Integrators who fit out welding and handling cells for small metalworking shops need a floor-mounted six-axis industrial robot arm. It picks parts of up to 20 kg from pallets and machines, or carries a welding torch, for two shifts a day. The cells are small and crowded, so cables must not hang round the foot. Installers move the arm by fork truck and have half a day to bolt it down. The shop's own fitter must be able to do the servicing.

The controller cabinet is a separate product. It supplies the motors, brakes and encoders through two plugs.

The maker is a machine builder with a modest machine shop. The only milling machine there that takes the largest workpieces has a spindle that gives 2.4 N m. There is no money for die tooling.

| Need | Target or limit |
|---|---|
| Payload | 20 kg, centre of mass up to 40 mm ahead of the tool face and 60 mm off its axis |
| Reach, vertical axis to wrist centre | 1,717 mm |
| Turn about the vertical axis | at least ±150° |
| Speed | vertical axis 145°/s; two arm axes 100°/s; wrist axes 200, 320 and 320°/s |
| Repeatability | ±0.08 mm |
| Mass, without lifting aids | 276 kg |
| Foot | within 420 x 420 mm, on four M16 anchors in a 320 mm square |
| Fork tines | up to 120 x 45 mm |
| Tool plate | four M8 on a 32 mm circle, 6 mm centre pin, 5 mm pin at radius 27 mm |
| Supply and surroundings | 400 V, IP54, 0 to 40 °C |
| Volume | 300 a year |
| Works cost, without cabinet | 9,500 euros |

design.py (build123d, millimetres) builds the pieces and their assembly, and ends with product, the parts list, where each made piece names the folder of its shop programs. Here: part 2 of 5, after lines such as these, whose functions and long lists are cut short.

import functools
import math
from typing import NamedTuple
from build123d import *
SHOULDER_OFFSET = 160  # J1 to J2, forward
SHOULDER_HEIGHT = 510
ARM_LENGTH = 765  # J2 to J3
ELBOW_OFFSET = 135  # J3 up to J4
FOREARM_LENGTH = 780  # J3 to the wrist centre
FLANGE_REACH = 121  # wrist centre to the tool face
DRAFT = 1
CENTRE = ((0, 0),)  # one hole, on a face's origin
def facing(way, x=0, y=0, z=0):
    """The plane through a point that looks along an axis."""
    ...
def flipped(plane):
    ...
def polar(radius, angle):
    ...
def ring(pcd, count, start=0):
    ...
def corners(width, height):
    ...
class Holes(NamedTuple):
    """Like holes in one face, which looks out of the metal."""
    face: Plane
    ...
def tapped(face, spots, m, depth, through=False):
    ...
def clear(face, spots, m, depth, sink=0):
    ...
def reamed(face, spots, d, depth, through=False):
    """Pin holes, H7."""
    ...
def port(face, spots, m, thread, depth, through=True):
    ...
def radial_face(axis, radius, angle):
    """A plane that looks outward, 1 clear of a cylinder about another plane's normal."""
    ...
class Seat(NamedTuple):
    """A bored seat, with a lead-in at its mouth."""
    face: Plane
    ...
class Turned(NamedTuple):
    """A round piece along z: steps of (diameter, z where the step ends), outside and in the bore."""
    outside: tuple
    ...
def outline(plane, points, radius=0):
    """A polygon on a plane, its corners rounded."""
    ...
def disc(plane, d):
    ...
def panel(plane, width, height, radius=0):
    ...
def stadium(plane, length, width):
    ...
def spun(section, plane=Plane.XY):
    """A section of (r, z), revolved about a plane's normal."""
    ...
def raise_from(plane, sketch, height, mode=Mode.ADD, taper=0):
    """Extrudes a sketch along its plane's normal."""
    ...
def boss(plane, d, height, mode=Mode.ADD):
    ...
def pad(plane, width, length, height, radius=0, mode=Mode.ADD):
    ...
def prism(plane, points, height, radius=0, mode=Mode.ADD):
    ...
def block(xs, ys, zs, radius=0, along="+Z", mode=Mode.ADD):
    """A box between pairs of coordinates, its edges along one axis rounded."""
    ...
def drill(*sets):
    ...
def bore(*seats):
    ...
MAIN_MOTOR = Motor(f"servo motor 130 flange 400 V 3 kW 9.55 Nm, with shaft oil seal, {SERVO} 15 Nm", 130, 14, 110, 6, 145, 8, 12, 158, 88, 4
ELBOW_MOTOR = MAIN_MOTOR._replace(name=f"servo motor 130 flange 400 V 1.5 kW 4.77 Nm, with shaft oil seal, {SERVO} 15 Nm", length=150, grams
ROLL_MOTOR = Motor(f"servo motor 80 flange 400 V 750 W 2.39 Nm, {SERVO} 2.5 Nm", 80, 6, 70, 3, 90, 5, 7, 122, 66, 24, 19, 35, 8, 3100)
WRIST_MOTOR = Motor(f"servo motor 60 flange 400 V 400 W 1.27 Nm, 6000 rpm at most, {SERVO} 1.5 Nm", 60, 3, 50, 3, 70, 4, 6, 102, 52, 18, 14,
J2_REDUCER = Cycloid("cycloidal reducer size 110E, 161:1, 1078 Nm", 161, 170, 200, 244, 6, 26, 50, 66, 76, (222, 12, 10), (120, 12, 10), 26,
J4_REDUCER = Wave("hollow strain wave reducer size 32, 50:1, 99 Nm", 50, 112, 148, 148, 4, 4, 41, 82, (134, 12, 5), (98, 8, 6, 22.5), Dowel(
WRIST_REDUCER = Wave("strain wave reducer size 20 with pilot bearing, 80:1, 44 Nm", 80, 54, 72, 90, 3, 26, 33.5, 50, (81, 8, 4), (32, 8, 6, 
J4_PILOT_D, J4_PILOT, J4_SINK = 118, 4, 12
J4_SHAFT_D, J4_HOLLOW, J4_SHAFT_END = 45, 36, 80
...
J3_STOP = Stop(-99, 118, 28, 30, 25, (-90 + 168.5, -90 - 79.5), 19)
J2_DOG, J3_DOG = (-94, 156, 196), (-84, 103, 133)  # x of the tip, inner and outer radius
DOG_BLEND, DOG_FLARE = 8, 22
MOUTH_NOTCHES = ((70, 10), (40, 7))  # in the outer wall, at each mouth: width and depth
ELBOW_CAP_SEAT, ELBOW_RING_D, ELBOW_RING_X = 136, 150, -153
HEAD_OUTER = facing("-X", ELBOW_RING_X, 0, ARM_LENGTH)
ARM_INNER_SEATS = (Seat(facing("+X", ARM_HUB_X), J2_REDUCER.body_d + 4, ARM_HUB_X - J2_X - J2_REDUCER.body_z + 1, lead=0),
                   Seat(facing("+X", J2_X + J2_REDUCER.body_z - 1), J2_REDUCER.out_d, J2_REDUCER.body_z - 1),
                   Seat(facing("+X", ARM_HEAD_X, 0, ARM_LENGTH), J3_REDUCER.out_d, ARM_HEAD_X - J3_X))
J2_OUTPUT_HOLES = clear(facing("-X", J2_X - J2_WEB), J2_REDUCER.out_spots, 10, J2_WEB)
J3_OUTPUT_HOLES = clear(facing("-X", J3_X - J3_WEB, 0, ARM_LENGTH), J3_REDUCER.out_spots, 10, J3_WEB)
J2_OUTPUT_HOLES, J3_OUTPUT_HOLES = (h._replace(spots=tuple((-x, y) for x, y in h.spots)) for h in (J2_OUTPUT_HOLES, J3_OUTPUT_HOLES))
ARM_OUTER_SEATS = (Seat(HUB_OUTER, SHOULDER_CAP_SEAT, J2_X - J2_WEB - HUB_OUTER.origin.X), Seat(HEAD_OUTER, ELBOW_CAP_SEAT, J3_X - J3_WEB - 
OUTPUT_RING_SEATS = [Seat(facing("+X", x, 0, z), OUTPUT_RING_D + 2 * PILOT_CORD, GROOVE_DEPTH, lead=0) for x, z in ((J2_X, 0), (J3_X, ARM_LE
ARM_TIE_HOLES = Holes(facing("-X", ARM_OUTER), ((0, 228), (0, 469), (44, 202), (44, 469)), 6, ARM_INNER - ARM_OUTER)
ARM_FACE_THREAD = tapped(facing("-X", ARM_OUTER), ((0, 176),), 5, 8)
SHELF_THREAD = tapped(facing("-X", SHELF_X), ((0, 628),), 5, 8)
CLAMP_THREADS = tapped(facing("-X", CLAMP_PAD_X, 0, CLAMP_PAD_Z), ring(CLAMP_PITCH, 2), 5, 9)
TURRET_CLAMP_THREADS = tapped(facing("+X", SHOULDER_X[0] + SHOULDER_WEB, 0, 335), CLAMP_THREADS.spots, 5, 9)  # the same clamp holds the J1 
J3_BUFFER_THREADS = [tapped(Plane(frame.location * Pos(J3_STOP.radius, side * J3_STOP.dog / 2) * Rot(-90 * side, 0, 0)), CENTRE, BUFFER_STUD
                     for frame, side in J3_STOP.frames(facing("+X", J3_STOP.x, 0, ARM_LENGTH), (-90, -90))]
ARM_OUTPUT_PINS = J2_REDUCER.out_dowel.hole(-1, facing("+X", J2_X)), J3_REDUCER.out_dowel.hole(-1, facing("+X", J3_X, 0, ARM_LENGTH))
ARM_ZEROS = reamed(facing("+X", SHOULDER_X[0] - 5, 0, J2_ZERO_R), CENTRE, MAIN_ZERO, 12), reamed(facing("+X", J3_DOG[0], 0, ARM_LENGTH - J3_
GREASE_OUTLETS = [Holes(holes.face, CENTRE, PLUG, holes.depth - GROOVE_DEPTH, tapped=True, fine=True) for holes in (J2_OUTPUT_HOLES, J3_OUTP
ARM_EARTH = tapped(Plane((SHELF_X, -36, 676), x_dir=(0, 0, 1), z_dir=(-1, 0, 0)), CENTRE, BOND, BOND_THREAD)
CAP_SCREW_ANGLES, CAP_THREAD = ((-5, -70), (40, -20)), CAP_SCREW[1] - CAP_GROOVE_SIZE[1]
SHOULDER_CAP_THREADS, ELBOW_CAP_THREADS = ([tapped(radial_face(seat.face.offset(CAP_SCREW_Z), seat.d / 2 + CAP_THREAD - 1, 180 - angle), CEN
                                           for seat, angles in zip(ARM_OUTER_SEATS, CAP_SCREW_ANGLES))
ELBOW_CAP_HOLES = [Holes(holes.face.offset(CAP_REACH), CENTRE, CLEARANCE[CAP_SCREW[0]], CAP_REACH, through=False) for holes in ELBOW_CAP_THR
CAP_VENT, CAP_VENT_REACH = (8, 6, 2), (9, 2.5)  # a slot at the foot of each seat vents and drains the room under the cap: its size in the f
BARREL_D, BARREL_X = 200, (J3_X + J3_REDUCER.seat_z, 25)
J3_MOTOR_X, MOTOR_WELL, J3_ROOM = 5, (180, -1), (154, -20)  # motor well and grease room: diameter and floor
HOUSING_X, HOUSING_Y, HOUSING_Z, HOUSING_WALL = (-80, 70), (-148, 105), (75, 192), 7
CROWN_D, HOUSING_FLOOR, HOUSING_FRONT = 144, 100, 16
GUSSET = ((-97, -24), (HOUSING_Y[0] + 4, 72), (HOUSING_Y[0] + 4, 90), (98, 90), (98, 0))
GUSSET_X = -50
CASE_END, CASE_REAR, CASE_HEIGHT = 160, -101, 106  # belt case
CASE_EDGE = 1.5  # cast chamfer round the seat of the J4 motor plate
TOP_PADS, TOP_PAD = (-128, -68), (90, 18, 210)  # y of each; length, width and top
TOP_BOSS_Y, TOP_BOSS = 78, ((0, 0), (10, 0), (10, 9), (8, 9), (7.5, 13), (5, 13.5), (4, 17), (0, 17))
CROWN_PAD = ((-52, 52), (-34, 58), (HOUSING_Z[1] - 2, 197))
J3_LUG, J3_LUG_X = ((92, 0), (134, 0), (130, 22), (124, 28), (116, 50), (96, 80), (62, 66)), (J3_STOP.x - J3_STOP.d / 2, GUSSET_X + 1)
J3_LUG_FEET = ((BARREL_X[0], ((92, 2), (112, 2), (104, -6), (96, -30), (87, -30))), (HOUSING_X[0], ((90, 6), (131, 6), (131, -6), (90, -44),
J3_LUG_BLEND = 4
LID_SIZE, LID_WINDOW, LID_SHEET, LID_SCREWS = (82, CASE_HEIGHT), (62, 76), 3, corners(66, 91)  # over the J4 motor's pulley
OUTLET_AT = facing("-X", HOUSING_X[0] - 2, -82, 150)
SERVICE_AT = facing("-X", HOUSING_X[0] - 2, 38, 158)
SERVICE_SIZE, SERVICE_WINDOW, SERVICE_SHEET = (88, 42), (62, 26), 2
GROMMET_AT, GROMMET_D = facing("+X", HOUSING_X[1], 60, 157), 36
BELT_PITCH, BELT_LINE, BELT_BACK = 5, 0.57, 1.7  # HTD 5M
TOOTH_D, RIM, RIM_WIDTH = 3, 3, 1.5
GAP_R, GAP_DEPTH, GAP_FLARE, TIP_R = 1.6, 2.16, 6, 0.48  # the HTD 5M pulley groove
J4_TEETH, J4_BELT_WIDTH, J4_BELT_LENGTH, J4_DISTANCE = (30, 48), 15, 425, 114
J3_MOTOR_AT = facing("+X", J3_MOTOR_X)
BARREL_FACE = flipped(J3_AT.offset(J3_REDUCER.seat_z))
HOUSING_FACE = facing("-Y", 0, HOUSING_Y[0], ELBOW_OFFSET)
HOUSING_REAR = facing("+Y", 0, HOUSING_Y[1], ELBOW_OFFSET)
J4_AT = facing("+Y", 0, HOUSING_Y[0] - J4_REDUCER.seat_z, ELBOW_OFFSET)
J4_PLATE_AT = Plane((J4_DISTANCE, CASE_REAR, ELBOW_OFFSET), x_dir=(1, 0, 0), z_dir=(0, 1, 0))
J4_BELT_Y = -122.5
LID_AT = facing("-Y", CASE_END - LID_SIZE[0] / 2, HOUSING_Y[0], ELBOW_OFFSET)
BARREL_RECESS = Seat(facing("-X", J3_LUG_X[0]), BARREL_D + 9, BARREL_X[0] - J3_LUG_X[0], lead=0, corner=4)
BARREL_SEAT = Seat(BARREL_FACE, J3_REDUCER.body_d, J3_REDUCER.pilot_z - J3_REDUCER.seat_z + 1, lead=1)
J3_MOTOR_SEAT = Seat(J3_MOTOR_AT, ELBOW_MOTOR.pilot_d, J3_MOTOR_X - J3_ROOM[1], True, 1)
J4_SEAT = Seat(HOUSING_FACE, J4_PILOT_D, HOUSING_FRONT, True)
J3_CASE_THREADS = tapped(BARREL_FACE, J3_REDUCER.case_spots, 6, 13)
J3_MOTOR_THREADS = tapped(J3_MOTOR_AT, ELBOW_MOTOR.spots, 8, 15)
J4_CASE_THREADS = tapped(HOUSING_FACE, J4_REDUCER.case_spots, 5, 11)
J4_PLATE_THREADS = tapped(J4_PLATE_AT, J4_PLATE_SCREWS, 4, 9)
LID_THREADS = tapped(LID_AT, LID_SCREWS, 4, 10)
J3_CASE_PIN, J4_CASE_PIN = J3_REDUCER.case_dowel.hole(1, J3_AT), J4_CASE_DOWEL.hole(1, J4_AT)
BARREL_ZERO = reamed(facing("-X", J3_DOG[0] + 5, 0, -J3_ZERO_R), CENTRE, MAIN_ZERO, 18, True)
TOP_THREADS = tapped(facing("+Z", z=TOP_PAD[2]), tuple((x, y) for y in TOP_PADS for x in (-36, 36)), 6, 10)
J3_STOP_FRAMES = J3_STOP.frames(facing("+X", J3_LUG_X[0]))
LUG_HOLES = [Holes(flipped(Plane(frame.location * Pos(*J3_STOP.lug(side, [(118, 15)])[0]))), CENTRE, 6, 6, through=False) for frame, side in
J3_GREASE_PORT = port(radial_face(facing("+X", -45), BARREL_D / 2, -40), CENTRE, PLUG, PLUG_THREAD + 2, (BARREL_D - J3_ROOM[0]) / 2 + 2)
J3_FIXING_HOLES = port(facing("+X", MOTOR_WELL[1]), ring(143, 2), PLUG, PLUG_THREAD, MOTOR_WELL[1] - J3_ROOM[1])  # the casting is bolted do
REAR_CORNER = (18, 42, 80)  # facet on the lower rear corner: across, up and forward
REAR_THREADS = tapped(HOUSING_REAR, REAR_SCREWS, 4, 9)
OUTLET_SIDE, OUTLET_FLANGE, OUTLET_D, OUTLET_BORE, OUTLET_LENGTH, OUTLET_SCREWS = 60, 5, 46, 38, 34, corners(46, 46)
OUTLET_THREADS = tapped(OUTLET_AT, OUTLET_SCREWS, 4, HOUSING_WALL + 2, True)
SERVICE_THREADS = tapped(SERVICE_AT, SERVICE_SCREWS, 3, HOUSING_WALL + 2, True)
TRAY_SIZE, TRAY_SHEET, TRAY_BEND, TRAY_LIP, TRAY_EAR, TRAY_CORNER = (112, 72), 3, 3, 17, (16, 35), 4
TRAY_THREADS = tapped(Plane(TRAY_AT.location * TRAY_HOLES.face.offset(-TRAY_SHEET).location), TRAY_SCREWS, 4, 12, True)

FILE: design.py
POWER_TERMINALS, SIGNAL_TERMINALS = (84, 44, (0, -12)), (50, 20, (-14, 24))  # length, width and place on the tray: 400 V and encoders lie apart
TERMINAL_THREADS = tapped(facing("+Z", z=TRAY_SHEET), tuple((x + side * (length / 2 + 6), y) for length, _, (x, y) in (POWER_TERMINALS, SIGNAL_TERMINALS) for side in (1, -1)), 4, TRAY_SHEET, True)
TRAY_EARTH = tapped(Plane((48, 22, TRAY_SHEET), x_dir=(-1, 0, 0), z_dir=(0, 0, 1)), CENTRE, BOND, TRAY_SHEET, True)
# The wrist's four leads are held by a DIN 3016 clip on each side of J4, and lie in a coil between them.
P_CLIP_D, P_CLIP_WIDTH, P_CLIP_FOOT, P_CLIP_AT = 14, 12, 2, (17, 10)  # the loop's centre: beside the screw, and above the foot
ELBOW_CLIP_THREAD = tapped(facing("+Y", 49, -2, 148), CENTRE, 5, 12, True)
LEAD_SPREAD, COIL_R, COIL_PITCH, COIL_TURNS = 3, 29, 14, 4

SLEEVE_COLLAR_D, SLEEVE_COLLAR = 54, 3
J4_SLEEVE = Turned(((SLEEVE_COLLAR_D - 0.1, 0), (J4_HOLLOW - 2, 88)), ((29, 88),), -SLEEVE_COLLAR)


class Pulley(NamedTuple):
    """A toothed pulley: teeth from z = 0 to width, a rim below them, and a hub below the rim or above the teeth."""
    teeth: int
    width: float
    bore: float
    hub: tuple  # diameter, length; a negative length lies below
    recess: float = 0  # for the circlip that holds it, if no set screw does

    @property
    def d(self):
        return round(self.teeth * BELT_PITCH / math.pi - 2 * BELT_LINE, 2)

    @property
    def blank(self):
        steps, start = ((self.d + 2 * RIM, 0), (self.d, self.width)), -RIM_WIDTH
        if self.hub[1] < 0:
            steps, start = ((self.hub[0], start), *steps), start + self.hub[1]
        else:
            steps = (*steps, (self.hub[0], self.width + self.hub[1]))
        top = steps[-1][1]
        return Turned(steps, ((self.bore, top - self.recess), (self.bore + 9, top)) if self.recess else ((self.bore, top),), start, 0.3)

    @property
    def threads(self):
        """The set screw in the hub, across from the keyway."""
        angles = () if self.recess else (180,)
        middle = facing("+Z", z=self.hub[1] / 2 + (self.width if self.hub[1] > 0 else -RIM_WIDTH))
        return [tapped(radial_face(middle, self.hub[0] / 2, angle), CENTRE, 4, (self.hub[0] - self.bore) / 2 + 2, True) for angle in angles]

    def flank(self, inset=0):
        """One side of the groove on +x, or a path beside it: where the tip's radius leaves the rim, and the two ends of the flank."""
        along, across = Vector(*polar(1, GAP_FLARE)), Vector(*polar(1, GAP_FLARE + 90))
        floor = Vector(self.d / 2 - GAP_DEPTH + GAP_R, 0)
        beside = floor + across * (GAP_R + TIP_R)
        tip = beside + along * (math.sqrt((self.d / 2 - TIP_R) ** 2 - beside.dot(across) ** 2) - beside.dot(along))
        return [(p.X, p.Y) for p in (tip + tip.normalized() * (TIP_R + inset), tip - across * (TIP_R + inset), floor + across * (GAP_R - inset))]


J4_MOTOR_PULLEY = Pulley(J4_TEETH[0], J4_BELT_WIDTH + 1, ROLL_MOTOR.shaft_d, (32, -10))
J4_PULLEY = Pulley(J4_TEETH[1], J4_BELT_WIDTH + 1, J4_SHAFT_D, (58, -10))
J4_PULLEY_Z = J4_BELT_Y - J4_AT.origin.Y - J4_PULLEY.width / 2  # along the reducer, from its output face
J4_SHOULDER_Z, J4_CLIP_Z = J4_PULLEY_Z + J4_PULLEY.blank.start, J4_PULLEY_Z + J4_PULLEY.width
J4_KEY_Z = (J4_SHOULDER_Z + J4_CLIP_Z) / 2

# ---------------------------------------------------------------- forearm and wrist, about the wrist centre

FOREARM_HALF, FOREARM_HEIGHT, FOREARM_WALL, FOREARM_REAR = 62, 104, 7, 350
FORK_HALF, FORK_ROOT, FORK_SLOPE, FORK_NOSE = 46.5, 100, 158, 20
J4_Y = FOREARM_LENGTH + J4_AT.origin.Y  # output face of the J4 reducer
NECK_FLANGE_D, NECK_FLANGE, NECK_GRIP, NECK_DISH_D = 150, 22, 11, 126
NECK_FACE = facing("+Y", 0, J4_Y + 3)
NECK = ((42, J4_Y - NECK_GRIP), (38, 515), (37, 465), (40, 422), (46, 377))  # radius, y
NECK_BORE, NECK_RIB, RIB_EDGE, FORK_BLEND = 46, 12, 3, 8
WRIST_TEETH, WRIST_BELT_WIDTH, WRIST_BELT_LENGTHS = 24, 9, (600, 750)
J5_MOTOR_Y, J6_MOTOR_Y = ((length - WRIST_TEETH * BELT_PITCH) / 2 for length in WRIST_BELT_LENGTHS)
MOTOR_WINDOW, HAND_WINDOW = (76, 66), (42, 60)  # across from each motor, the fingers reach its two sockets
WRIST_PLATE_SIZE, WRIST_PLATE_SHEET, WRIST_PLATE_SCREWS = (110, 62), 4, corners(92, 44)
CHEEK_POCKET = ((62, 136), 56, 7)  # span, height, depth
J5_X = -29  # output face of the J5 reducer
CHEEK_SEAT_X = WRIST_REDUCER.flange_z - J5_X
TOOL_FLANGE_D, TOOL_FLANGE_LENGTH = 71, 35
J6_Y = TOOL_FLANGE_LENGTH - FLANGE_REACH

J5_AT = facing("-X", J5_X)
J6_AT = facing("+Y", 0, J6_Y)
CROSS_AT = facing("+X")
CHEEKS = (facing("-X", -FOREARM_HALF), facing("+X", FOREARM_HALF))
J5_PLATE_AT = Plane((-FOREARM_HALF, J5_MOTOR_Y, 0), x_dir=(0, -1, 0), z_dir=(1, 0, 0))
J6_PLATE_AT = Plane((FOREARM_HALF, J6_MOTOR_Y, 0), x_dir=(0, 1, 0), z_dir=(-1, 0, 0))

SIDE_RIM, SIDE_DEPTH, SIDE_WALL, SIDE_EDGE = 7, 31, 4, 11
SIDE_DOME, SIDE_FACE, SIDE_NOSE = 100, 86, 12  # width at the foot and at the face, which stands back from the tip
SIDE_SCREW_YS, SIDE_SCREW_Z = (56, 126, 196, 266, 336), 46.5
SIDE_SCREWS = tuple((y - FOREARM_REAR / 2, side * SIDE_SCREW_Z) for side in (1, -1) for y in SIDE_SCREW_YS)
SIDE_AT = [Plane((side * FOREARM_HALF, FOREARM_REAR / 2, 0), x_dir=(0, 1, 0), z_dir=(side, 0, 0)) for side in (-1, 1)]
SIDE_HOLES = clear(facing("+Z", z=SIDE_DEPTH), SIDE_SCREWS, 4, SIDE_DEPTH, SIDE_DEPTH - SIDE_RIM)
SIDE_THREADS = [tapped(at, SIDE_SCREWS, 4, 11) for at in SIDE_AT]
CHEEK_SEATS = [(Seat(cheek, WRIST_REDUCER.flange_d + 1, FOREARM_HALF - CHEEK_SEAT_X, lead=0),
                Seat(cheek.offset(CHEEK_SEAT_X - FOREARM_HALF), WRIST_REDUCER.body_d, CHEEK_SEAT_X - FORK_HALF, True)) for cheek in CHEEKS]
CHEEK_THREADS = [tapped(seats[1].face, WRIST_REDUCER.case_spots, 4, CHEEK_SEAT_X - FORK_HALF, True) for seats in CHEEK_SEATS]
WRIST_PLATE_THREADS = [tapped(flipped(at), WRIST_PLATE_SCREWS, 4, FOREARM_WALL + 1, True) for at in (J5_PLATE_AT, J6_PLATE_AT)]
NECK_SEATS = (Seat(NECK_FACE, J4_REDUCER.out_d, NECK_FACE.origin.Y - J4_Y), Seat(facing("+Y", 0, J4_Y), SLEEVE_COLLAR_D, SLEEVE_COLLAR))
SPOT_FACE, WASHER = (12.6, 1.5), (12, 1.6)  # diameter and depth: the output screws bear with hard washers on faces cut from behind
NECK_HOLES = Holes(facing("-Y", 0, J4_Y - NECK_GRIP), J4_REDUCER.out_spots, 8, NECK_GRIP, sink=SPOT_FACE)
J4_OUTPUT_PIN = J4_REDUCER.out_dowel.hole(-1, facing("+Y", 0, J4_Y))
J4_ZERO_SPOT, J5_ZERO_SPOT = ((0, 68),), ((WRIST_REDUCER.case_bolts[0] / 2, 0),)
NECK_ZERO = reamed(NECK_FACE, J4_ZERO_SPOT, WRIST_ZERO, NECK_FLANGE, True)
CHEEK_ZERO = reamed(CHEEK_SEATS[1][1].face, J5_ZERO_SPOT, WRIST_ZERO, CHEEK_SEAT_X - FORK_HALF, True)
FOREARM_CLIP_THREAD = tapped(Plane((6, 388, -9), x_dir=(0, 0, 1), z_dir=(-1, 0, 0)), CENTRE, 5, 10)  # its screw is reached by a notch in the hand window

WRIST_D, WRIST_HALF, WRIST_ROOM_D, WRIST_WALL = 96, 45, 44, 6
CAP_PLATE, INPUT_BEARING_Z = 4, 38  # along the reducer, from its output face
CAP_END = INPUT_BEARING_Z + BEARING_6900[2]
NOSE_FACE = facing("-Y", 0, J6_Y + WRIST_REDUCER.seat_z + CAP_PLATE)
TRUNNION_X, TRUNNION_FLANGE_D, TRUNNION_FLANGE, TRUNNION_END, TRUNNION_BOLTS = 39, 66, 5, 70, ring(55, 6, 30)
SUPPORT_X, SUPPORT_FLANGE, SUPPORT_SPRING = 52, 7.5, 1.5  # the outer ring of this bearing floats against a wave spring
WRIST_DRIVE_SEATS = (Seat(facing("-X", -WRIST_HALF), WRIST_REDUCER.body_d + 2, WRIST_HALF + J5_X - 2, lead=0), Seat(J5_AT.offset(2), WRIST_REDUCER.out_d, 2))
WRIST_IDLE_SEATS = (Seat(facing("+X", WRIST_HALF), TRUNNION_FLANGE_D + 2, WRIST_HALF - TRUNNION_X, lead=0),
                    Seat(facing("+X", TRUNNION_X), WRIST_ROOM_D, TRUNNION_X - J5_X - WRIST_WALL))
NOSE_SEAT = Seat(NOSE_FACE, WRIST_ROOM_D, -NOSE_FACE.origin.Y)
J5_OUTPUT_HOLES = clear(J5_AT, WRIST_REDUCER.out_spots, 6, WRIST_WALL)
J5_OUTPUT_SEATS = J5_OUTPUT_HOLES._replace(face=flipped(J5_AT.offset(-WRIST_WALL)))
TRUNNION_THREADS = tapped(facing("+X", TRUNNION_X), TRUNNION_BOLTS, 4, 9)
NOSE_THREADS = tapped(NOSE_FACE, WRIST_REDUCER.case_spots, 4, 10)
WRIST_BAND, WRIST_RIB_TOP = (100, 48), 52  # a raised band round the housing: diameter and width
WRIST_GREASE_PORTS = [port(facing(way, z=side * WRIST_RIB_TOP), CENTRE, WRIST_PLUG, PLUG_THREAD, WRIST_RIB_TOP - WRIST_ROOM_D / 2 + 2) for way, side in (("+Z", 1), ("-Z", -1))]  # the outlet below
J5_OUTPUT_PIN = WRIST_REDUCER.out_dowel.hole(-1, J5_AT)
WRIST_SIDE_ZERO = reamed(facing("+X", WRIST_HALF), J5_ZERO_SPOT, WRIST_ZERO, 6)
NOSE_ZERO = reamed(facing("-Z", 0, -43, 0.5 - WRIST_REDUCER.flange_d / 2), CENTRE, WRIST_ZERO, 6)  # a fork with two pins spans from here to the tool flange

SHAFT_D, SHAFT_END, KEY_LENGTH = BEARING_6900[0], 58, 8
JOURNAL_D, BEARING_SEAT_D = SHAFT_D + TIGHT, BEARING_6900[1] + SLIP  # only the turning ring is pressed: it takes 8 um of the 8 to 23 that C3 has
BEARING_FLOAT, SEAL_GRIP = 0.2, 0.15  # end float of the cross shaft's outer bearing; oversize of a seal's rubber coat
BEVEL_MODULE, BEVEL_TEETH, BEVEL_FACE, BEVEL_HUB_D, NOSE_D, NOSE = 1.5, 20, 6, 20, 12.5, 2
INPUT_SEAL, CROSS_SEAL = (12, BEARING_6900[1] + SEAL_GRIP, 5), (SHAFT_D, 19, 7)  # lip seals keep the grease from the belts
BEVEL_DISTANCE = -J6_Y - CAP_END
BEVEL_SCREW_Z = 34
BEVEL_THREAD = tapped(facing("-X", -BEVEL_HUB_D / 2 - 1, 0, BEVEL_SCREW_Z), CENTRE, 4, (BEVEL_HUB_D - SHAFT_D) / 2 + 2, True)
PULLEY_X = CAP_END - J5_X
WRIST_PULLEY = Pulley(WRIST_TEETH, WRIST_BELT_WIDTH + 1.5, SHAFT_D, (NOSE_D, -NOSE), 2.5)
WRIST_MOTOR_PULLEY = Pulley(WRIST_TEETH, WRIST_BELT_WIDTH + 1.5, WRIST_MOTOR.shaft_d, (26, 8))
WRIST_BELT_X = PULLEY_X + NOSE + RIM_WIDTH + 0.5 + WRIST_BELT_WIDTH / 2
CAP_START = WRIST_REDUCER.seat_z - WAVE_RECESS
INPUT_CAP = Turned(((WAVE_RECESS_D - 0.03, WRIST_REDUCER.seat_z), (WRIST_REDUCER.flange_d, WRIST_REDUCER.seat_z + CAP_PLATE), (WRIST_ROOM_D - 0.03, 40), (34, CAP_END + 1.5)),
                   ((BEARING_SEAT_D, CAP_END), (19, CAP_END + 1.5)), CAP_START, 0.3)
INPUT_CAP_HOLES = clear(facing("+Z", z=WRIST_REDUCER.seat_z + CAP_PLATE), WRIST_REDUCER.case_spots, 4, CAP_PLATE)
INPUT_SHAFT = Turned(((JOURNAL_D, CAP_START), (INPUT_SEAL[0], INPUT_BEARING_Z), (JOURNAL_D, SHAFT_END)), (), SHAFT_TIP, 0.3)
CROSS_SHAFT = Turned(((JOURNAL_D, TRUNNION_END), (INPUT_SEAL[0], PULLEY_X), (JOURNAL_D, SHAFT_END - J5_X)), (), 22)
INPUT_SEAL_Z, CROSS_SEAL_Z = CAP_START + 0.3, TRUNNION_END - 15  # the shafts are hardened under their seals, and ground
# Circlip grooves (diameter, from, to): DIN 472 22 x 1 holds the bearing in the cap, DIN 471 10 x 1 the pulley on its shaft
CLIP, CLIP_GROOVE = 1, 1.1
PULLEY_GRIP = NOSE + RIM_WIDTH + WRIST_PULLEY.width - WRIST_PULLEY.recess
CAP_GROOVE = (23, INPUT_BEARING_Z - CLIP_GROOVE, INPUT_BEARING_Z)
INPUT_GROOVE, CROSS_GROOVE = ((9.6, z + PULLEY_GRIP, z + PULLEY_GRIP + CLIP_GROOVE) for z in (CAP_END, PULLEY_X))
INPUT_KEYS = (CAP_START - 5.5, CAP_END + 6)
CROSS_KEYS = (BEVEL_SCREW_Z, PULLEY_X + 6)
TRUNNION = Turned(((WRIST_ROOM_D - 0.03, TRUNNION_X), (TRUNNION_FLANGE_D, TRUNNION_X + TRUNNION_FLANGE), (38, SUPPORT_X), (BEARING_6807[0] + TIGHT, TRUNNION_END)),
                  ((BEVEL_HUB_D + 3, BEVEL_DISTANCE), (BEARING_SEAT_D, BEVEL_DISTANCE + BEARING_6900[2]), (CROSS_SEAL[1], TRUNNION_END - BEARING_6900[2] - BEARING_FLOAT), (BEARING_SEAT_D, TRUNNION_END)), 36)
TRUNNION_HOLES = clear(facing("+Z", z=TRUNNION_X + TRUNNION_FLANGE), TRUNNION_BOLTS, 4, TRUNNION_FLANGE)
SUPPORT_CAP = Turned(((WRIST_REDUCER.body_d - 0.03, CHEEK_SEAT_X), (WRIST_REDUCER.flange_d, CHEEK_SEAT_X + SUPPORT_FLANGE)),
                     ((BEARING_6807[1] + 0.02, SUPPORT_X + BEARING_6807[2] + SUPPORT_SPRING), (41, CHEEK_SEAT_X + SUPPORT_FLANGE)), 50)
SUPPORT_HOLES = clear(facing("+Z", z=CHEEK_SEAT_X + SUPPORT_FLANGE), WRIST_REDUCER.case_spots, 4, SUPPORT_FLANGE)
SUPPORT_ZERO = tapped(SUPPORT_HOLES.face, J5_ZERO_SPOT, 5, SUPPORT_FLANGE, True)  # the zero pin passes once its plug is out
# Tool face: four M8 on a 32 circle, between the four sunk screws that hold the flange. A 6 H7 hole centres the tool
TOOL_FLANGE = Turned(((TOOL_FLANGE_D, TOOL_FLANGE_LENGTH),), ((WRIST_REDUCER.out_d + 0.02, 0), (0, TOOL_FLANGE_LENGTH)), -2, 2)
TOOL_GROOVE = (TOOL_FLANGE_D - 3, 20, 24)  # diameter, from, to
TOOL_FACE, TOOL_GRIP = facing("+Z", z=TOOL_FLANGE_LENGTH), 11
TOOL_SCREW_HOLES = clear(TOOL_FACE, ring(WRIST_REDUCER.out_bolts[0], 4, 45), 6, TOOL_FLANGE_LENGTH, TOOL_FLANGE_LENGTH - TOOL_GRIP)
TOOL_THREADS = tapped(TOOL_FACE, ring(WRIST_REDUCER.out_bolts[0], 4), 8, 14)
TOOL_PILOT, TOOL_PIN = reamed(TOOL_FACE, CENTRE, 6, 8), reamed(TOOL_FACE, ((0, -27),), 5, 8)
J6_OUTPUT_PIN = WRIST_REDUCER.out_dowel.hole(-1, facing("-Z"))
FLANGE_ZERO = reamed(radial_face(facing("+Z", z=8), TOOL_FLANGE_D / 2, 90), CENTRE, WRIST_ZERO, 7)


# ================================================================ castings


def j1_dog_plan(z):
    """The J1 stop from above, at a height on its roof, flaring into the base's wall."""
    wall, half = BASE_WELL_D / 2 + 1, J1_DOG_WIDTH / 2 - (z - J1_DOG_KNEE) * math.tan(math.radians(J1_DOG_ROOF))
    right = ((half, -J1_DOG_R), (half, -wall), (half + J1_DOG_FILLET + 2, -wall), (half + J1_DOG_FILLET + 2, -wall - 4))
    with BuildSketch(facing("+Z", z=z)) as plan:
        Polygon(*((-x, y) for x, y in right), *right[::-1], align=None)
        fillet([v for v in plan.vertices() if abs(v.X) < half + 1 and v.Y < 1 - wall], J1_DOG_FILLET)
        fillet(plan.vertices().group_by(Axis.Y)[-1], 4)
    return plan.sketch


def j1_dog_foot():
    """The flare that braces the J1 stop on the deck, from its drafted inner face to the base's wall."""
    half, drop = J1_DOG_WIDTH / 2, J1_DOG_FOOT - DECK[1] + 2
    right = ((half + drop, -drop), (half, 0), (half, J1_DOG_BLEND / 2))
    face = Plane((0, -J1_DOG_R - 1, J1_DOG_FOOT), x_dir=(1, 0, 0), z_dir=(0, *polar(1, 180 + DRAFT)))
    with BuildPart() as foot:
        with BuildSketch(face) as flare:
            Polygon(*right, *((-x, y) for x, y in right[::-1]), align=None)
            fillet(flare.vertices().group_by(Axis.Y)[1], J1_DOG_BLEND)
        extrude(amount=BASE_WELL_D / 2 + 1 - J1_DOG_R)
    return foot.part

@functools.cache
def base_body():
    lean = math.tan(math.radians(DRAFT))
    r, well = BASE_DRUM_D / 2, BASE_WELL_D / 2
    with BuildPart() as base:
        extrude(panel(Plane.XY, BASE_SIDE, BASE_SIDE, BASE_CORNER), BASE_PLATE, taper=DRAFT)
        neck = r - (BASE_STEP_Z - BASE_PLATE) * lean - BASE_STEP
        add(spun([(0, BASE_PLATE), (r, BASE_PLATE), (neck + BASE_STEP, BASE_STEP_Z), (neck, BASE_STEP_Z + 1), (neck - 0.5, BASE_TOP - 1), (neck - 1.5, BASE_TOP), (0, BASE_TOP)]))
        # pads for the fork pockets and the connector box, with a rib over each side pad
        for way, width, length in (("+X", SIDE_PAD_WIDTH, BASE_SIDE), ("+Y", NECK_WIDTH, BASE_HALF)):
            start = facing(way, -BASE_HALF) if way == "+X" else facing(way)
            top = width / 2 - 2 * (PAD_TOP - BASE_PLATE) * lean
            prism(start, ((-width / 2, 0), (width / 2, 0), (top, PAD_TOP), (-top, PAD_TOP)), length)
        (foot, low), (head, high) = SIDE_RIB[1:3]
        loft([panel(facing("+Z", z=low), BASE_SIDE - 1, 2 * foot, 6), panel(facing("+Z", z=high), BASE_SIDE - 4, 2 * head, 6)])
        # the well for the reducer, and the cable room under its deck
        add(spun([(0, DECK_BOSS[1]), (DECK_BOSS_D / 2, DECK_BOSS[1]), (DECK_BOSS_D / 2 + 7, DECK[1]), (well - 6, DECK[1]), (well - 1, DECK[1] + 5),
                  (well + 1, BASE_TOP), (0, BASE_TOP)]), mode=Mode.SUBTRACT)
        add(spun([(0, 0), (well, 0), (well - 1, DECK[0] - 5), (well - 6, DECK[0]), (DECK_BOSS_D / 2, DECK[0]), (DECK_BOSS_D / 2 - 6, DECK_BOSS[0]),
                  (0, DECK_BOSS[0])]), mode=Mode.SUBTRACT)
        block((-PASSAGE_WIDTH / 2, PASSAGE_WIDTH / 2), (well - 20, BASE_HALF), PASSAGE, 8, "+Y", Mode.SUBTRACT)
        extrude(j1_dog_plan(J1_DOG_KNEE), DECK[1] - J1_DOG_KNEE, taper=-DRAFT)
        loft([j1_dog_plan(J1_DOG_KNEE), j1_dog_plan(J1_DOG_TOP)], ruled=True)
        add(j1_dog_foot())
        extrude(panel(Plane(BASE_ZERO.face.location * Pos(-6, 0)), 30, 20, 4), BASE_PLATE - BASE_ZERO.face.origin.Z, taper=-DRAFT)  # rib under the zero hole of J1
    return base.part


def make_base():
    with BuildPart() as base:
        add(base_body())
        bore(*BASE_SEATS)
        drill(J1_OUTPUT_HOLES, J1_OUTPUT_PIN, ANCHOR_HOLES, FLOOR_PIN_HOLES, DRAIN_HOLES, *POCKET_THREADS, BOX_THREADS, BASE_ZERO, BASE_EARTH)
        drill(J1_DRAIN_WAY, *J1_DRAIN_PORT)
    return base.part


@functools.cache
def connector_box_body():
    shrink = 2 * (BOX_LENGTH - BOX_NECK) * math.tan(math.radians(DRAFT))
    with BuildPart() as box:
        loft([panel(facing("+Y", 0, BOX_NECK, BOX_MID), BOX_WIDTH - shrink, BOX_HEIGHT - shrink, 8), panel(PLATE_AT, BOX_WIDTH, BOX_HEIGHT, 8)])
        fillet(box.edges().group_by(Axis.Y)[0], 4)
        extrude(panel(PLATE_AT, BOX_WIDTH + 2 * BOX_BAND_RISE, BOX_HEIGHT + 2 * BOX_BAND_RISE, 8 + BOX_BAND_RISE), -BOX_BAND, taper=DRAFT)
        loft([panel(facing("+Y", 0, 0, BOX_NECK_Z), NECK_WIDTH - 2, BOX_NECK_HEIGHT - 2, 8), panel(facing("+Y", 0, BOX_NECK + 5, BOX_NECK_Z), NECK_WIDTH, BOX_NECK_HEIGHT, 8)])
        inner = 2 * BOX_WALL + shrink
        pad(facing("+Y", 0, BOX_NECK + BOX_WALL, BOX_MID), BOX_WIDTH - inner, BOX_HEIGHT - inner, BOX_LENGTH, 6, Mode.SUBTRACT)
        pad(facing("+Y", 0, BOX_FRONT, BOX_NECK_Z), NECK_WIDTH - 2 * BOX_WALL, BOX_NECK_HEIGHT - 2 * BOX_WALL - 2, BOX_NECK, 6, Mode.SUBTRACT)
        pad(ENTRY_AT, PASSAGE_WIDTH, ENTRY_HEIGHT, BOX_FRONT, 8, Mode.SUBTRACT)
        for place in PLATE_THREADS.places():
            boss(Plane(place), 13, -24)
        pad(BOX_EARTH.face, 12, 18, -16, 3)
    return box.part


def make_connector_box():
    with BuildPart() as box:
        add(connector_box_body())
        drill(BOX_HOLES, PLATE_THREADS, BOX_EARTH)
    return box.part


def shoulder_slope(z, side):
    """y of the shoulder's front (side -1) or rear (side 1) flank at a height."""
    lean = math.radians(SHOULDER_LEAN)
    return -SHOULDER_OFFSET + side * SHOULDER_D / 2 / math.cos(lean) + (SHOULDER_HEIGHT - z) * math.tan(lean)


def shoulder_profile(x, foot):
    """The shoulder from the side: a round head on two leaning flanks, down to the points of its foot."""
    front, rear = ((-SHOULDER_OFFSET + y, SHOULDER_HEIGHT + z) for y, z in (polar(SHOULDER_D / 2, SHOULDER_LEAN + turn) for turn in (180, 0)))
    with BuildSketch(facing("+X", x)) as sketch:
        with BuildLine():
            ThreePointArc(rear, (-SHOULDER_OFFSET, SHOULDER_HEIGHT + SHOULDER_D / 2), front)
            Polyline(front, *foot, rear)
        make_face()
    return sketch.sketch


def drum_wall(z, ends=DRUM_OPENING, middle=270):
    """The front wall of the turret's drum, or another stretch of it, in plan."""
    outer, inner = ([polar(r, a) for a in (ends[0], middle, ends[1])] for r in (DRUM_D / 2, DRUM_D / 2 - DRUM_WALL))
    with BuildSketch(facing("+Z", z=z)) as sketch:
        with BuildLine():
            ThreePointArc(*outer)
            Line(outer[2], inner[2])
            ThreePointArc(*inner[::-1])
            Line(inner[0], outer[0])
        make_face()
    return sketch.sketch


@functools.cache
def turret_body():
    left, right = SHOULDER_X
    front = shoulder_slope(BLEND_TOP, -1)
    with BuildPart() as turret:
        # front wall: a drum that blends into the shoulder's flank
        extrude(drum_wall(TURRET_DECK), DRUM_TOP - TURRET_DECK, dir=(0, 0, 1))
        loft([drum_wall(DRUM_TOP), outline(facing("+Z", z=BLEND_TOP), ((left - 8, front), (BLEND_X, front), (BLEND_X, front + FRONT_LIP), (left - 8, front + FRONT_LIP)))], ruled=True)
        block((-DRUM_D, left), (-DRUM_D, DRUM_D), (0, SHOULDER_HEIGHT), mode=Mode.SUBTRACT)
        # shoulder: a leaning slab whose front lip sweeps round the motor
        with BuildPart(mode=Mode.PRIVATE) as lip:
            extrude(shoulder_profile(right, ((front, BLEND_TOP), (shoulder_slope(BLEND_TOP, 1), BLEND_TOP))), BLEND_X - right, dir=(1, 0, 0))
            prism(facing("-Y"), ((right, BLEND_TOP), (BLEND_X, BLEND_TOP), (-10, 432), (-44, 486), (right, 540)), DRUM_D, mode=Mode.INTERSECT)
            inner = SHOULDER_D / 2 - FRONT_LIP * math.cos(math.radians(SHOULDER_LEAN))
            boss(facing("+X", right, -SHOULDER_OFFSET, SHOULDER_HEIGHT), 2 * inner, SHOULDER_D, Mode.SUBTRACT)
            touch = SHOULDER_HEIGHT - inner * math.sin(math.radians(SHOULDER_LEAN))
            prism(facing("+X", right), ((front + FRONT_LIP, BLEND_TOP), (DRUM_D, BLEND_TOP), (DRUM_D, DRUM_D * 2), (-SHOULDER_OFFSET, DRUM_D * 2), (-SHOULDER_OFFSET, SHOULDER_HEIGHT),
                                        (shoulder_slope(touch, -1) + FRONT_LIP + 0.5, touch)), SHOULDER_D, mode=Mode.SUBTRACT)
        add(lip.part)
        foot = ((front, BLEND_TOP), (front + 8, BLEND_TOP), (-136, DRUM_TOP), (-136, TURRET_DECK), (134, TURRET_DECK), (134, 242))
        extrude(shoulder_profile(left, foot), right - left, dir=(1, 0, 0))
        prism(facing("+X", left + 2), ((front + 6, BLEND_TOP), (-141, DRUM_TOP), (-141, TURRET_DECK), (-100, TURRET_DECK), (-100, BLEND_TOP)), right - left - 2)
        prism(facing("+X", left + SHOULDER_WEB), ((-118, 222), (108, 222), (108, 250), (30, 396), (-58, 396), (-118, 356)), right - left, 10, Mode.SUBTRACT)
        pad(J2_MOTOR_AT, MAIN_MOTOR.side + 2, MAIN_MOTOR.side + 2, right - J2_MOTOR_X, 20)
        for place in J2_GREASE_PORTS.thread.places():
            extrude(disc(Plane(place), PORT_BOSS_D), right - PORT_BOSS_X, taper=-10)
        block(ZERO_LUG_X, (-185, -135), (SHOULDER_HEIGHT + 125, 661), 3)  # for the zero hole of J2
        radius, depth, angles = SHOULDER_RECESS
        with BuildSketch(J2_AT.offset(left - J2_X)) as recess:
            Polygon((0, 0), *(polar(2 * radius, angle) for angle in angles[::-1]), align=None)
            Circle(radius, mode=Mode.INTERSECT)
            Circle(SHOULDER_D / 2, mode=Mode.SUBTRACT)
        extrude(recess.sketch, depth, mode=Mode.SUBTRACT)
        for frame, side in J2_STOP_FRAMES:
            prism(frame.offset(-J2_STOP.d / 2), J2_STOP.lug(side, J2_LUG), J2_STOP.d + 9, 2)
            with BuildSketch(frame.offset(-J2_STOP.d)) as way:
                Polygon(*J2_STOP.lug(side, ((80, 0), (240, 0), (240, -110), (80, -110)))[::side], align=None)
                Circle(J2_WAY_R, mode=Mode.SUBTRACT)
            extrude(way.sketch, 1.5 * J2_STOP.d + 6, dir=(1, 0, 0), mode=Mode.SUBTRACT)
        # skirt, deck and hub
        add(spun([(0, HUB_Z), (HUB_D / 2 - 2, HUB_Z), (HUB_D / 2, SKIRT[0] - 3), (HUB_D / 2 + 3, SKIRT[0]), (SKIRT_D / 2 - 2, SKIRT[0]), (SKIRT_D / 2 - 0.2, SKIRT[0] + 2),
                  (SKIRT_D / 2, SKIRT[1] - 2), (SKIRT_D / 2 - 2, SKIRT[1]), (STEP_D / 2, SKIRT[1]), (STEP_D / 2 - 0.5, TURRET_DECK - 4), (DRUM_D / 2 + 1, TURRET_DECK), (0, TURRET_DECK)]))
        pad(J1_MOTOR_AT, MAIN_MOTOR.side + 2, MAIN_MOTOR.side + 2, TURRET_DECK - J1_MOTOR_Z, 20)
        boss(facing("+Z", z=TURRET_DECK), CENTRE_BOSS_D, J1_MOTOR_Z - TURRET_DECK)
        case_r, case_z = PINION_ROOM_D / 2 + PINION_WALL, GEAR_Z - 3 - PINION_WALL  # the gear case bulges round the pinion
        add(spun([(0, case_z), (case_r - 3, case_z), (case_r, case_z + 3), (case_r + 0.5, SKIRT[0] + 1), (0, SKIRT[0] + 1)], facing("+Z", GEAR_DISTANCE)))
        boss(STOP_SEAT.face, STOP_BOSS_D, SKIRT[1] - STOP_SEAT.face.origin.Z)
        boss(STOP_AT.offset(STOP_BUSH.start), STOP_BUSH_D + 6, -8, Mode.SUBTRACT)
        extrude(drum_wall(TURRET_DECK, GUARD_POST, sum(GUARD_POST) / 2), 30, dir=(0, 0, 1))
        block((-12, 12), (DRUM_WALL / 2 - DRUM_D / 2, 12 - GREASE_R), (TURRET_DECK, GREASE_Z + 13), 8)  # grease way
        # ledge and post for the cable cover
        with BuildPart(mode=Mode.PRIVATE) as ledge:
            block((-DRUM_D, left), (-DRUM_D, DRUM_D), (TURRET_DECK, LEDGE))
            block((-DRUM_D, left), POST_Y, (LEDGE, POST_TOP))
            boss(Plane.XY, DRUM_D, POST_TOP, Mode.INTERSECT)
        add(ledge.part)
        # lifting ears
        with BuildPart(mode=Mode.PRIVATE) as ears:
            block((-160, left + 10), (-128, POST_Y[1] - 3), (POST_TOP - 7, POST_TOP + 11), 20)
            prism(facing("+Z", z=318), ((40, -200), (166, -156), (172, -98), (122, -98), (40, -168)), 24, 16)
            fillet(ears.edges().filter_by(Plane.XY), EAR_EDGE)
        add(ears.part)
        block((left, -72), (96, 122), (250, 366), 4)
        # rooms for the gears, the reducers and the harness
        boss(HUB_FACE, GEAR_ROOM_D, HUB_Z - GEAR_ROOM_TOP, Mode.SUBTRACT)
        boss(facing("+Z", GEAR_DISTANCE, 0, GEAR_Z - 3), PINION_ROOM_D, J1_MOTOR_Z, Mode.SUBTRACT)
        boss(facing("+Z", z=HUB_Z), TUBE_D + 8, J1_MOTOR_Z, Mode.SUBTRACT)
        boss(facing("+Z", z=HUB_Z), BEARING_6816[1] - 8, J1_BEARING_Z + BEARING_6816[2] + 3 - HUB_Z, Mode.SUBTRACT)
        boss(SHOULDER_FACE, J2_REDUCER.body_d - 12, left - J2_ROOM_X, Mode.SUBTRACT)
        block((left, right), (-TUNNEL_WIDTH / 2, TUNNEL_WIDTH / 2), (LEDGE + 2, TUNNEL[1]), 14, "+X", Mode.SUBTRACT)
    return turret.part


def make_turret():
    with BuildPart() as turret:
        add(turret_body())
        bore(*TURRET_FOOT_SEATS, *TURRET_TOP_SEATS, STOP_SEAT, *SHOULDER_SEATS, J2_MOTOR_SEAT)
        drill(J1_CASE_THREADS, J2_CASE_THREADS, J1_CASE_PIN, J2_CASE_PIN, J1_MOTOR_THREADS, J2_MOTOR_THREADS, SKIRT_HOLES, SKIRT_ZERO, SHOULDER_ZERO, SHOULDER_HOLE)
        drill(STOP_PIN_THREAD, *J2_BUFFER_THREADS, COVER_THREADS, *GUARD_THREADS, TURRET_CLAMP_THREADS, TURRET_TIE_HOLES)
        drill(*J1_GREASE_PORT, J1_GREASE_WAY, *J1_VENT_PORT, *J2_GREASE_PORTS)
    return turret.part


def cover_skin(wall):
    """The cable cover's outside, or with a wall the room in it."""
    r, top = DRUM_D / 2 - wall, COVER_PROFILE[3][1]
    with BuildPart() as skin:
        with BuildSketch(facing("+X", wall)) as side:
            Polygon(*COVER_PROFILE, align=None)
            if wall:
                offset(amount=-wall, kind=Kind.INTERSECTION)
                with Locations((28, 0)):
                    Rectangle(COVER_PROFILE[1][0] - COVER_PROFILE[0][0] - 2 * wall - 2, 20)
        extrude(amount=-DRUM_D / 2)
        with BuildSketch(Plane.XZ.shift_origin((-SHOULDER_X[0], 0, 0))) as drum:
            with BuildLine():
                Polyline((0, top + 5), (0, -20), (r, -20), (r, 40))
                bulge = TangentArc((r, 40), (r - COVER_TUCK, top + 5), tangent=(0, 1))
                Line(bulge @ 1, (0, top + 5))
            make_face()
        revolve(axis=Axis((-SHOULDER_X[0], 0, 0), (0, 0, 1)), mode=Mode.INTERSECT)
    return skin.part


@functools.cache
def cable_cover_body():
    with BuildPart() as room:
        add(cover_skin(COVER_WALL))
        for y, z in COVER_SCREWS:
            boss(facing("-X", 10, y, z), 19, DRUM_D, Mode.SUBTRACT)
    with BuildPart() as cover:
        add(cover_skin(0))
        add(room.part, mode=Mode.SUBTRACT)
        raise_from(OVAL_AT.offset(2), stadium(OVAL_AT.offset(2), *OVAL), -10, Mode.SUBTRACT)
        for y, z in COVER_SCREWS:
            boss(facing("-X", -COVER_GRIP, y, z), 11, DRUM_D, Mode.SUBTRACT)
    return cover.part


def make_cable_cover():
    with BuildPart() as cover:
        add(cable_cover_body())
        drill(COVER_HOLES)
    return cover.part


def arm_profile(wall=0):
    """The lower arm from the side: two hubs that flare into a straight bar."""
    with BuildSketch(facing("+X", -300)) as sketch:
        Circle(ARM_HUB_D / 2 - wall)
        with Locations((0, ARM_LENGTH)):
            Circle(ARM_HEAD_D / 2 - wall)
        with Locations((0, ARM_LENGTH / 2)):
            Rectangle(ARM_WIDTH - 2 * wall, ARM_LENGTH)
        for low, flare in zip((0, ARM_LENGTH / 2), ARM_FLARES):
            necks = [v for v in sketch.vertices() if abs(abs(v.X) - ARM_WIDTH / 2 + wall) < 0.01 and low < v.Y < low + ARM_LENGTH / 2]
            fillet(necks, flare + wall)
    return sketch.sketch


def outer_wall():
    """What closes the lower arm's channel to a box, with the bead and the round corners of the upper mouth."""
    inside = ARM_WIDTH - 2 * ARM_WALL
    with BuildPart() as room:
        extrude(Pos(ARM_OUTER + ARM_WALL + 300) * arm_profile(ARM_WALL - 0.5), 100, dir=(1, 0, 0))
        fillet(room.edges().group_by(Axis.X)[0], BOX_BLEND)
    with BuildPart() as plain:
        block((-300, SHELF_X - 20), (-ARM_HUB_D, ARM_HUB_D), (ARM_MOUTHS[0], MOUTH_BEAD[1][0]))
        add(room.part, mode=Mode.SUBTRACT)
    with BuildPart() as wall:
        block((-300, SHELF_X - 10), (-inside / 2, inside / 2), (MOUTH_BEAD[0][0], MOUTH_BEAD[-1][0]))
        loft([panel(facing("+Z", ARM_OUTER + thick + inside / 2, 0, z), inside, inside, radius) for z, thick, radius in MOUTH_BEAD], ruled=True, mode=Mode.SUBTRACT)
        block((-300, SHELF_X), (-inside / 2, inside / 2), (ARM_MOUTHS[1], ARM_LENGTH), MOUTH_CORNER, "+X", Mode.SUBTRACT)
        add(plain.part)
    return wall.part


def stop_dog(stop, dog, hub):
    """A stop's dog, out along a plane's normal. Behind the buffer it flares into the arm's wall."""
    (tip, *radii), root, sections = dog, stop.x - stop.d / 2 - DOG_BLEND / 2, []
    for radius in radii:
        half = stop.dog / 2 + (radius - stop.radius) * math.tan(math.radians(stop.skew))
        side = ((tip, half), (root, half), (root - DOG_FLARE, half + DOG_FLARE))
        with BuildSketch(hub.offset(radius), mode=Mode.PRIVATE) as section:
            Polygon(*side, *((x, -y) for x, y in side[::-1]), align=None)
            fillet(section.vertices().group_by(Axis.X)[1], DOG_BLEND)
            fillet(section.vertices().group_by(Axis.X)[-1], 2)
        sections.append(section.sketch)
    loft(sections, ruled=True)


@functools.cache
def lower_arm_body():
    with BuildPart() as crank:  # from the front, drafted both ways from the middle
        for way in (1, -1):
            extrude(outline(Plane.XZ, ARM_FRONT), way * ARM_HUB_D, taper=DRAFT)
    with BuildPart() as channel:
        extrude(arm_profile(ARM_WALL), 300, dir=(1, 0, 0))
        prism(facing("-Y", 0, ARM_HUB_D), ARM_CHANNEL, 2 * ARM_HUB_D, CHANNEL_BLEND + 2, Mode.INTERSECT)
        fillet([e for e in channel.edges() if e.bounding_box().min.X > SHELF_X - 1 and e.bounding_box().size.Z > 1 and e.center().Z > 20], CHANNEL_BLEND)
        add(outer_wall(), mode=Mode.SUBTRACT)
    with BuildPart() as arm:
        extrude(arm_profile(), 300, dir=(1, 0, 0))
        add(crank.part, mode=Mode.INTERSECT)
        fillet([e for e in arm.edges() if abs(e.center().Y) > 1 and e.bounding_box().size.Z > 1], ARM_EDGE)
        add(channel.part, mode=Mode.SUBTRACT)
        for z, (width, depth) in zip(ARM_MOUTHS, MOUTH_NOTCHES):
            pad(facing("+X", ARM_OUTER - 1, 0, z), width, 2 * depth, MOUTH_BEAD[1][1] + 2, depth - 1, Mode.SUBTRACT)
        # hubs, with flats and ribs for the caps' screws, and their vents
        add(spun(HUB_CONE, facing("-X", HUB_CONE_X)))
        boss(facing("-X", ARM_HUB_X), ARM_HUB_D - 12, 10)
        boss(facing("-X", ARM_HEAD_X, 0, ARM_LENGTH), ARM_HEAD_D - 12, 10)
        boss(HEAD_OUTER, ELBOW_RING_D, HEAD_OUTER.origin.X - HEAD_FLOOR)
        for holes in SHOULDER_CAP_THREADS:
            pad(holes.face, 14, 14, HUB_CONE_RISE, 4, Mode.SUBTRACT)
        for holes in ELBOW_CAP_THREADS:
            pad(holes.face.offset(3), 11, 12, 1 - CAP_THREAD, 3)
        for seat, reach in zip(ARM_OUTER_SEATS, CAP_VENT_REACH):
            width, length, depth = CAP_VENT
            pad(Plane(seat.face.location * Pos(0, (length - seat.d - reach) / 2)), width, length + reach, -seat.depth - depth, 3, Mode.SUBTRACT)
        # rib in the lower mouth, notched shelf and clamp pad in the upper one
        prism(facing("-Y", 0, 4), ((-162, 88), (-180, 88), (ARM_OUTER + 4, ARM_MOUTHS[0] + 4), (ARM_OUTER + 4, 190), (-162, 190)), 8)
        boss(facing("-X", HEAD_OUTER.origin.X - 2, 0, SHELF[1] + 22), 64, 60, Mode.SUBTRACT)
        pad(CLAMP_THREADS.face, *CLAMP_PAD, CLAMP_PAD_X - SHELF_X, 3)
        for y, z, width, height, floor in ARM_POCKETS:
            for side in (-1, 1):
                pad(facing("+X", floor, side * y, z), width, height, 80, 12, Mode.SUBTRACT)
        # dogs for the stops, and the lug for the zero hole of J2
        stop_dog(J2_STOP, J2_DOG, Plane.XY)
        stop_dog(J3_STOP, J3_DOG, facing("-Z", z=ARM_LENGTH))
        block((ARM_INNER - 3, ARM_ZEROS[0].face.origin.X), (-15, 15), (J2_ZERO_R - 13, J2_DOG[1] + 5), 3, "+X")
    return arm.part

def make_lower_arm():
    with BuildPart() as arm:
        add(lower_arm_body())
        bore(*ARM_INNER_SEATS, *OUTPUT_RING_SEATS, *ARM_OUTER_SEATS)
        drill(J2_OUTPUT_HOLES, J3_OUTPUT_HOLES, *ARM_OUTPUT_PINS, *GREASE_OUTLETS, *ARM_ZEROS, *J3_BUFFER_THREADS)
        drill(ARM_TIE_HOLES, ARM_FACE_THREAD, SHELF_THREAD, CLAMP_THREADS, ARM_EARTH, *SHOULDER_CAP_THREADS, *ELBOW_CAP_HOLES, *ELBOW_CAP_THREADS)
    return arm.part


def housing_section(plane):
    """The J4 housing from behind, about the J4 axis: a box under a round crown."""
    with BuildSketch(plane) as sketch:
        with Locations((-sum(HOUSING_X) / 2, sum(HOUSING_Z) / 2 - ELBOW_OFFSET)):
            RectangleRounded(HOUSING_X[1] - HOUSING_X[0], HOUSING_Z[1] - HOUSING_Z[0], 14)
        with BuildSketch(mode=Mode.PRIVATE) as crown:
            Circle(CROWN_D / 2)
            with Locations((0, CROWN_D / 2 + 40)):
                Rectangle(CROWN_D, CROWN_D, mode=Mode.INTERSECT)
        add(crown.sketch)
    return sketch.sketch


def rear_window(plane):
    """The opening under the elbow's cover."""
    top = HOUSING_Z[1] - HOUSING_WALL
    centre = Plane(plane.location * Pos(-sum(HOUSING_X) / 2, (HOUSING_FLOOR + top) / 2 - ELBOW_OFFSET))
    return panel(centre, HOUSING_X[1] - HOUSING_X[0] - 4 * HOUSING_WALL, top - HOUSING_FLOOR, 12)


def rear_corner(plane, shift=0):
    """What the facet takes off the housing's section."""
    x, y = shift - HOUSING_X[0], HOUSING_Z[0] - ELBOW_OFFSET
    across, up = REAR_CORNER[:2]
    return outline(plane, ((x + across, y + 2 * up), (x - 2 * across, y - up), (x + across, y - up)))


@functools.cache
def elbow_housing_body():
    (left, right), (front, rear) = HOUSING_X, HOUSING_Y
    inside = (left + HOUSING_WALL, right - HOUSING_WALL)
    belt_room = (front + HOUSING_FRONT, CASE_REAR - 8)
    with BuildPart() as elbow:
        raise_from(HOUSING_REAR, housing_section(HOUSING_REAR), front - rear)
        loft([rear_corner(HOUSING_REAR), rear_corner(HOUSING_REAR.offset(-REAR_CORNER[2]), REAR_CORNER[0])], ruled=True, mode=Mode.SUBTRACT)
        boss(HOUSING_FACE, J4_REDUCER.flange_d, -30)
        with BuildPart() as case:
            block((right - 20, CASE_END), (front, CASE_REAR), (ELBOW_OFFSET - CASE_HEIGHT / 2, ELBOW_OFFSET + CASE_HEIGHT / 2), 5, "+Y")
            chamfer(case.edges().group_by(Axis.Y)[-1], CASE_EDGE)
        boss(facing("+X", BARREL_X[0]), BARREL_D, BARREL_X[1] - BARREL_X[0])
        prism(facing("+X", GUSSET_X), GUSSET, BARREL_X[1] - GUSSET_X)
        for frame, side in J3_STOP_FRAMES:
            prism(frame, J3_STOP.lug(side, J3_LUG), J3_LUG_X[1] - J3_LUG_X[0], 2)
            for x, foot in J3_LUG_FEET:
                prism(frame.offset(x - J3_LUG_X[0]), J3_STOP.lug(side, foot), J3_LUG_X[1] - x)
            root = Plane(frame.location * Pos(*J3_STOP.lug(side, J3_LUG)[0], left - J3_LUG_X[0]) * Rot(0, 90, 0))
            prism(root, ((1, side), (-1 - J3_LUG_BLEND, side), (1, -side * (1 + J3_LUG_BLEND))), J3_LUG[1][0] - J3_LUG[0][0] - 4)
        pad(Plane(BARREL_ZERO.face.location * Pos(0, 5)), 38, 24, -BARREL_ZERO.depth, 4)
        for y in TOP_PADS:
            block((-TOP_PAD[0] / 2, TOP_PAD[0] / 2), (y - TOP_PAD[1] / 2, y + TOP_PAD[1] / 2), (HOUSING_Z[1] - 4, TOP_PAD[2]), 6)
        block(*CROWN_PAD, 6)
        add(spun(TOP_BOSS, facing("+Z", 0, TOP_BOSS_Y, ELBOW_OFFSET + CROWN_D / 2 - 5)))
        pad(OUTLET_AT, OUTLET_SIDE + 2, OUTLET_SIDE + 2, -4, 8)
        pad(SERVICE_AT, SERVICE_SIZE[0] + 2, SERVICE_SIZE[1] + 2, -4, 3)
        boss(facing("+X", MOTOR_WELL[1]), MOTOR_WELL[0], BARREL_X[1] - MOTOR_WELL[1], Mode.SUBTRACT)
        pad(J3_MOTOR_AT, ELBOW_MOTOR.side, ELBOW_MOTOR.side, MOTOR_WELL[1] - J3_MOTOR_X, 24)
        # rooms
        block(inside, (belt_room[0], rear - 14), (HOUSING_FLOOR, HOUSING_Z[1] - HOUSING_WALL), 8, "+Y", Mode.SUBTRACT)
        raise_from(HOUSING_REAR, rear_window(HOUSING_REAR), -rear, Mode.SUBTRACT)
        boss(facing("+Y", 0, belt_room[0], ELBOW_OFFSET), J4_PILOT_D + 2, belt_room[1] - belt_room[0], Mode.SUBTRACT)
        block((0, CASE_END - HOUSING_WALL), belt_room, (ELBOW_OFFSET - 38, ELBOW_OFFSET + 38), 8, "+Y", Mode.SUBTRACT)
        pad(J4_PLATE_AT, 72, 72, -10, 4, Mode.SUBTRACT)
        pad(LID_AT, *LID_WINDOW, -HOUSING_FRONT, 8, Mode.SUBTRACT)
        boss(BARREL_FACE, J3_ROOM[0], BARREL_X[0] - J3_ROOM[1], Mode.SUBTRACT)
        boss(OUTLET_AT, OUTLET_BORE + 2, -12, Mode.SUBTRACT)
        pad(SERVICE_AT, *SERVICE_WINDOW, -12, 6, Mode.SUBTRACT)
        boss(GROMMET_AT, GROMMET_D, -16, Mode.SUBTRACT)
        boss(facing("+X", BARREL_X[1], -106, 54), 38, GUSSET_X + 10 - BARREL_X[1], Mode.SUBTRACT)
        # lugs on the side walls, for the tray and the cable clip
        for place in (*TRAY_THREADS.places(), *ELBOW_CLIP_THREAD.places()):
            x, y, z = place.position
            block((x - 6, right - 2) if x > 0 else (left + 2, x + 6), (y - TRAY_THREADS.depth, y), (z - 6, z + 6), 3, "+Y")
    return elbow.part


def make_elbow_housing():
    with BuildPart() as elbow:
        add(elbow_housing_body())
        bore(BARREL_RECESS, BARREL_SEAT, J3_MOTOR_SEAT, J4_SEAT)
        drill(J3_CASE_THREADS, J3_CASE_PIN, J3_MOTOR_THREADS, *J3_GREASE_PORT, *J3_FIXING_HOLES, BARREL_ZERO, J4_CASE_THREADS, J4_CASE_PIN, J4_PLATE_THREADS)
        drill(LID_THREADS, TOP_THREADS, REAR_THREADS, OUTLET_THREADS, SERVICE_THREADS, TRAY_THREADS, ELBOW_CLIP_THREAD, *LUG_HOLES)
    return elbow.part
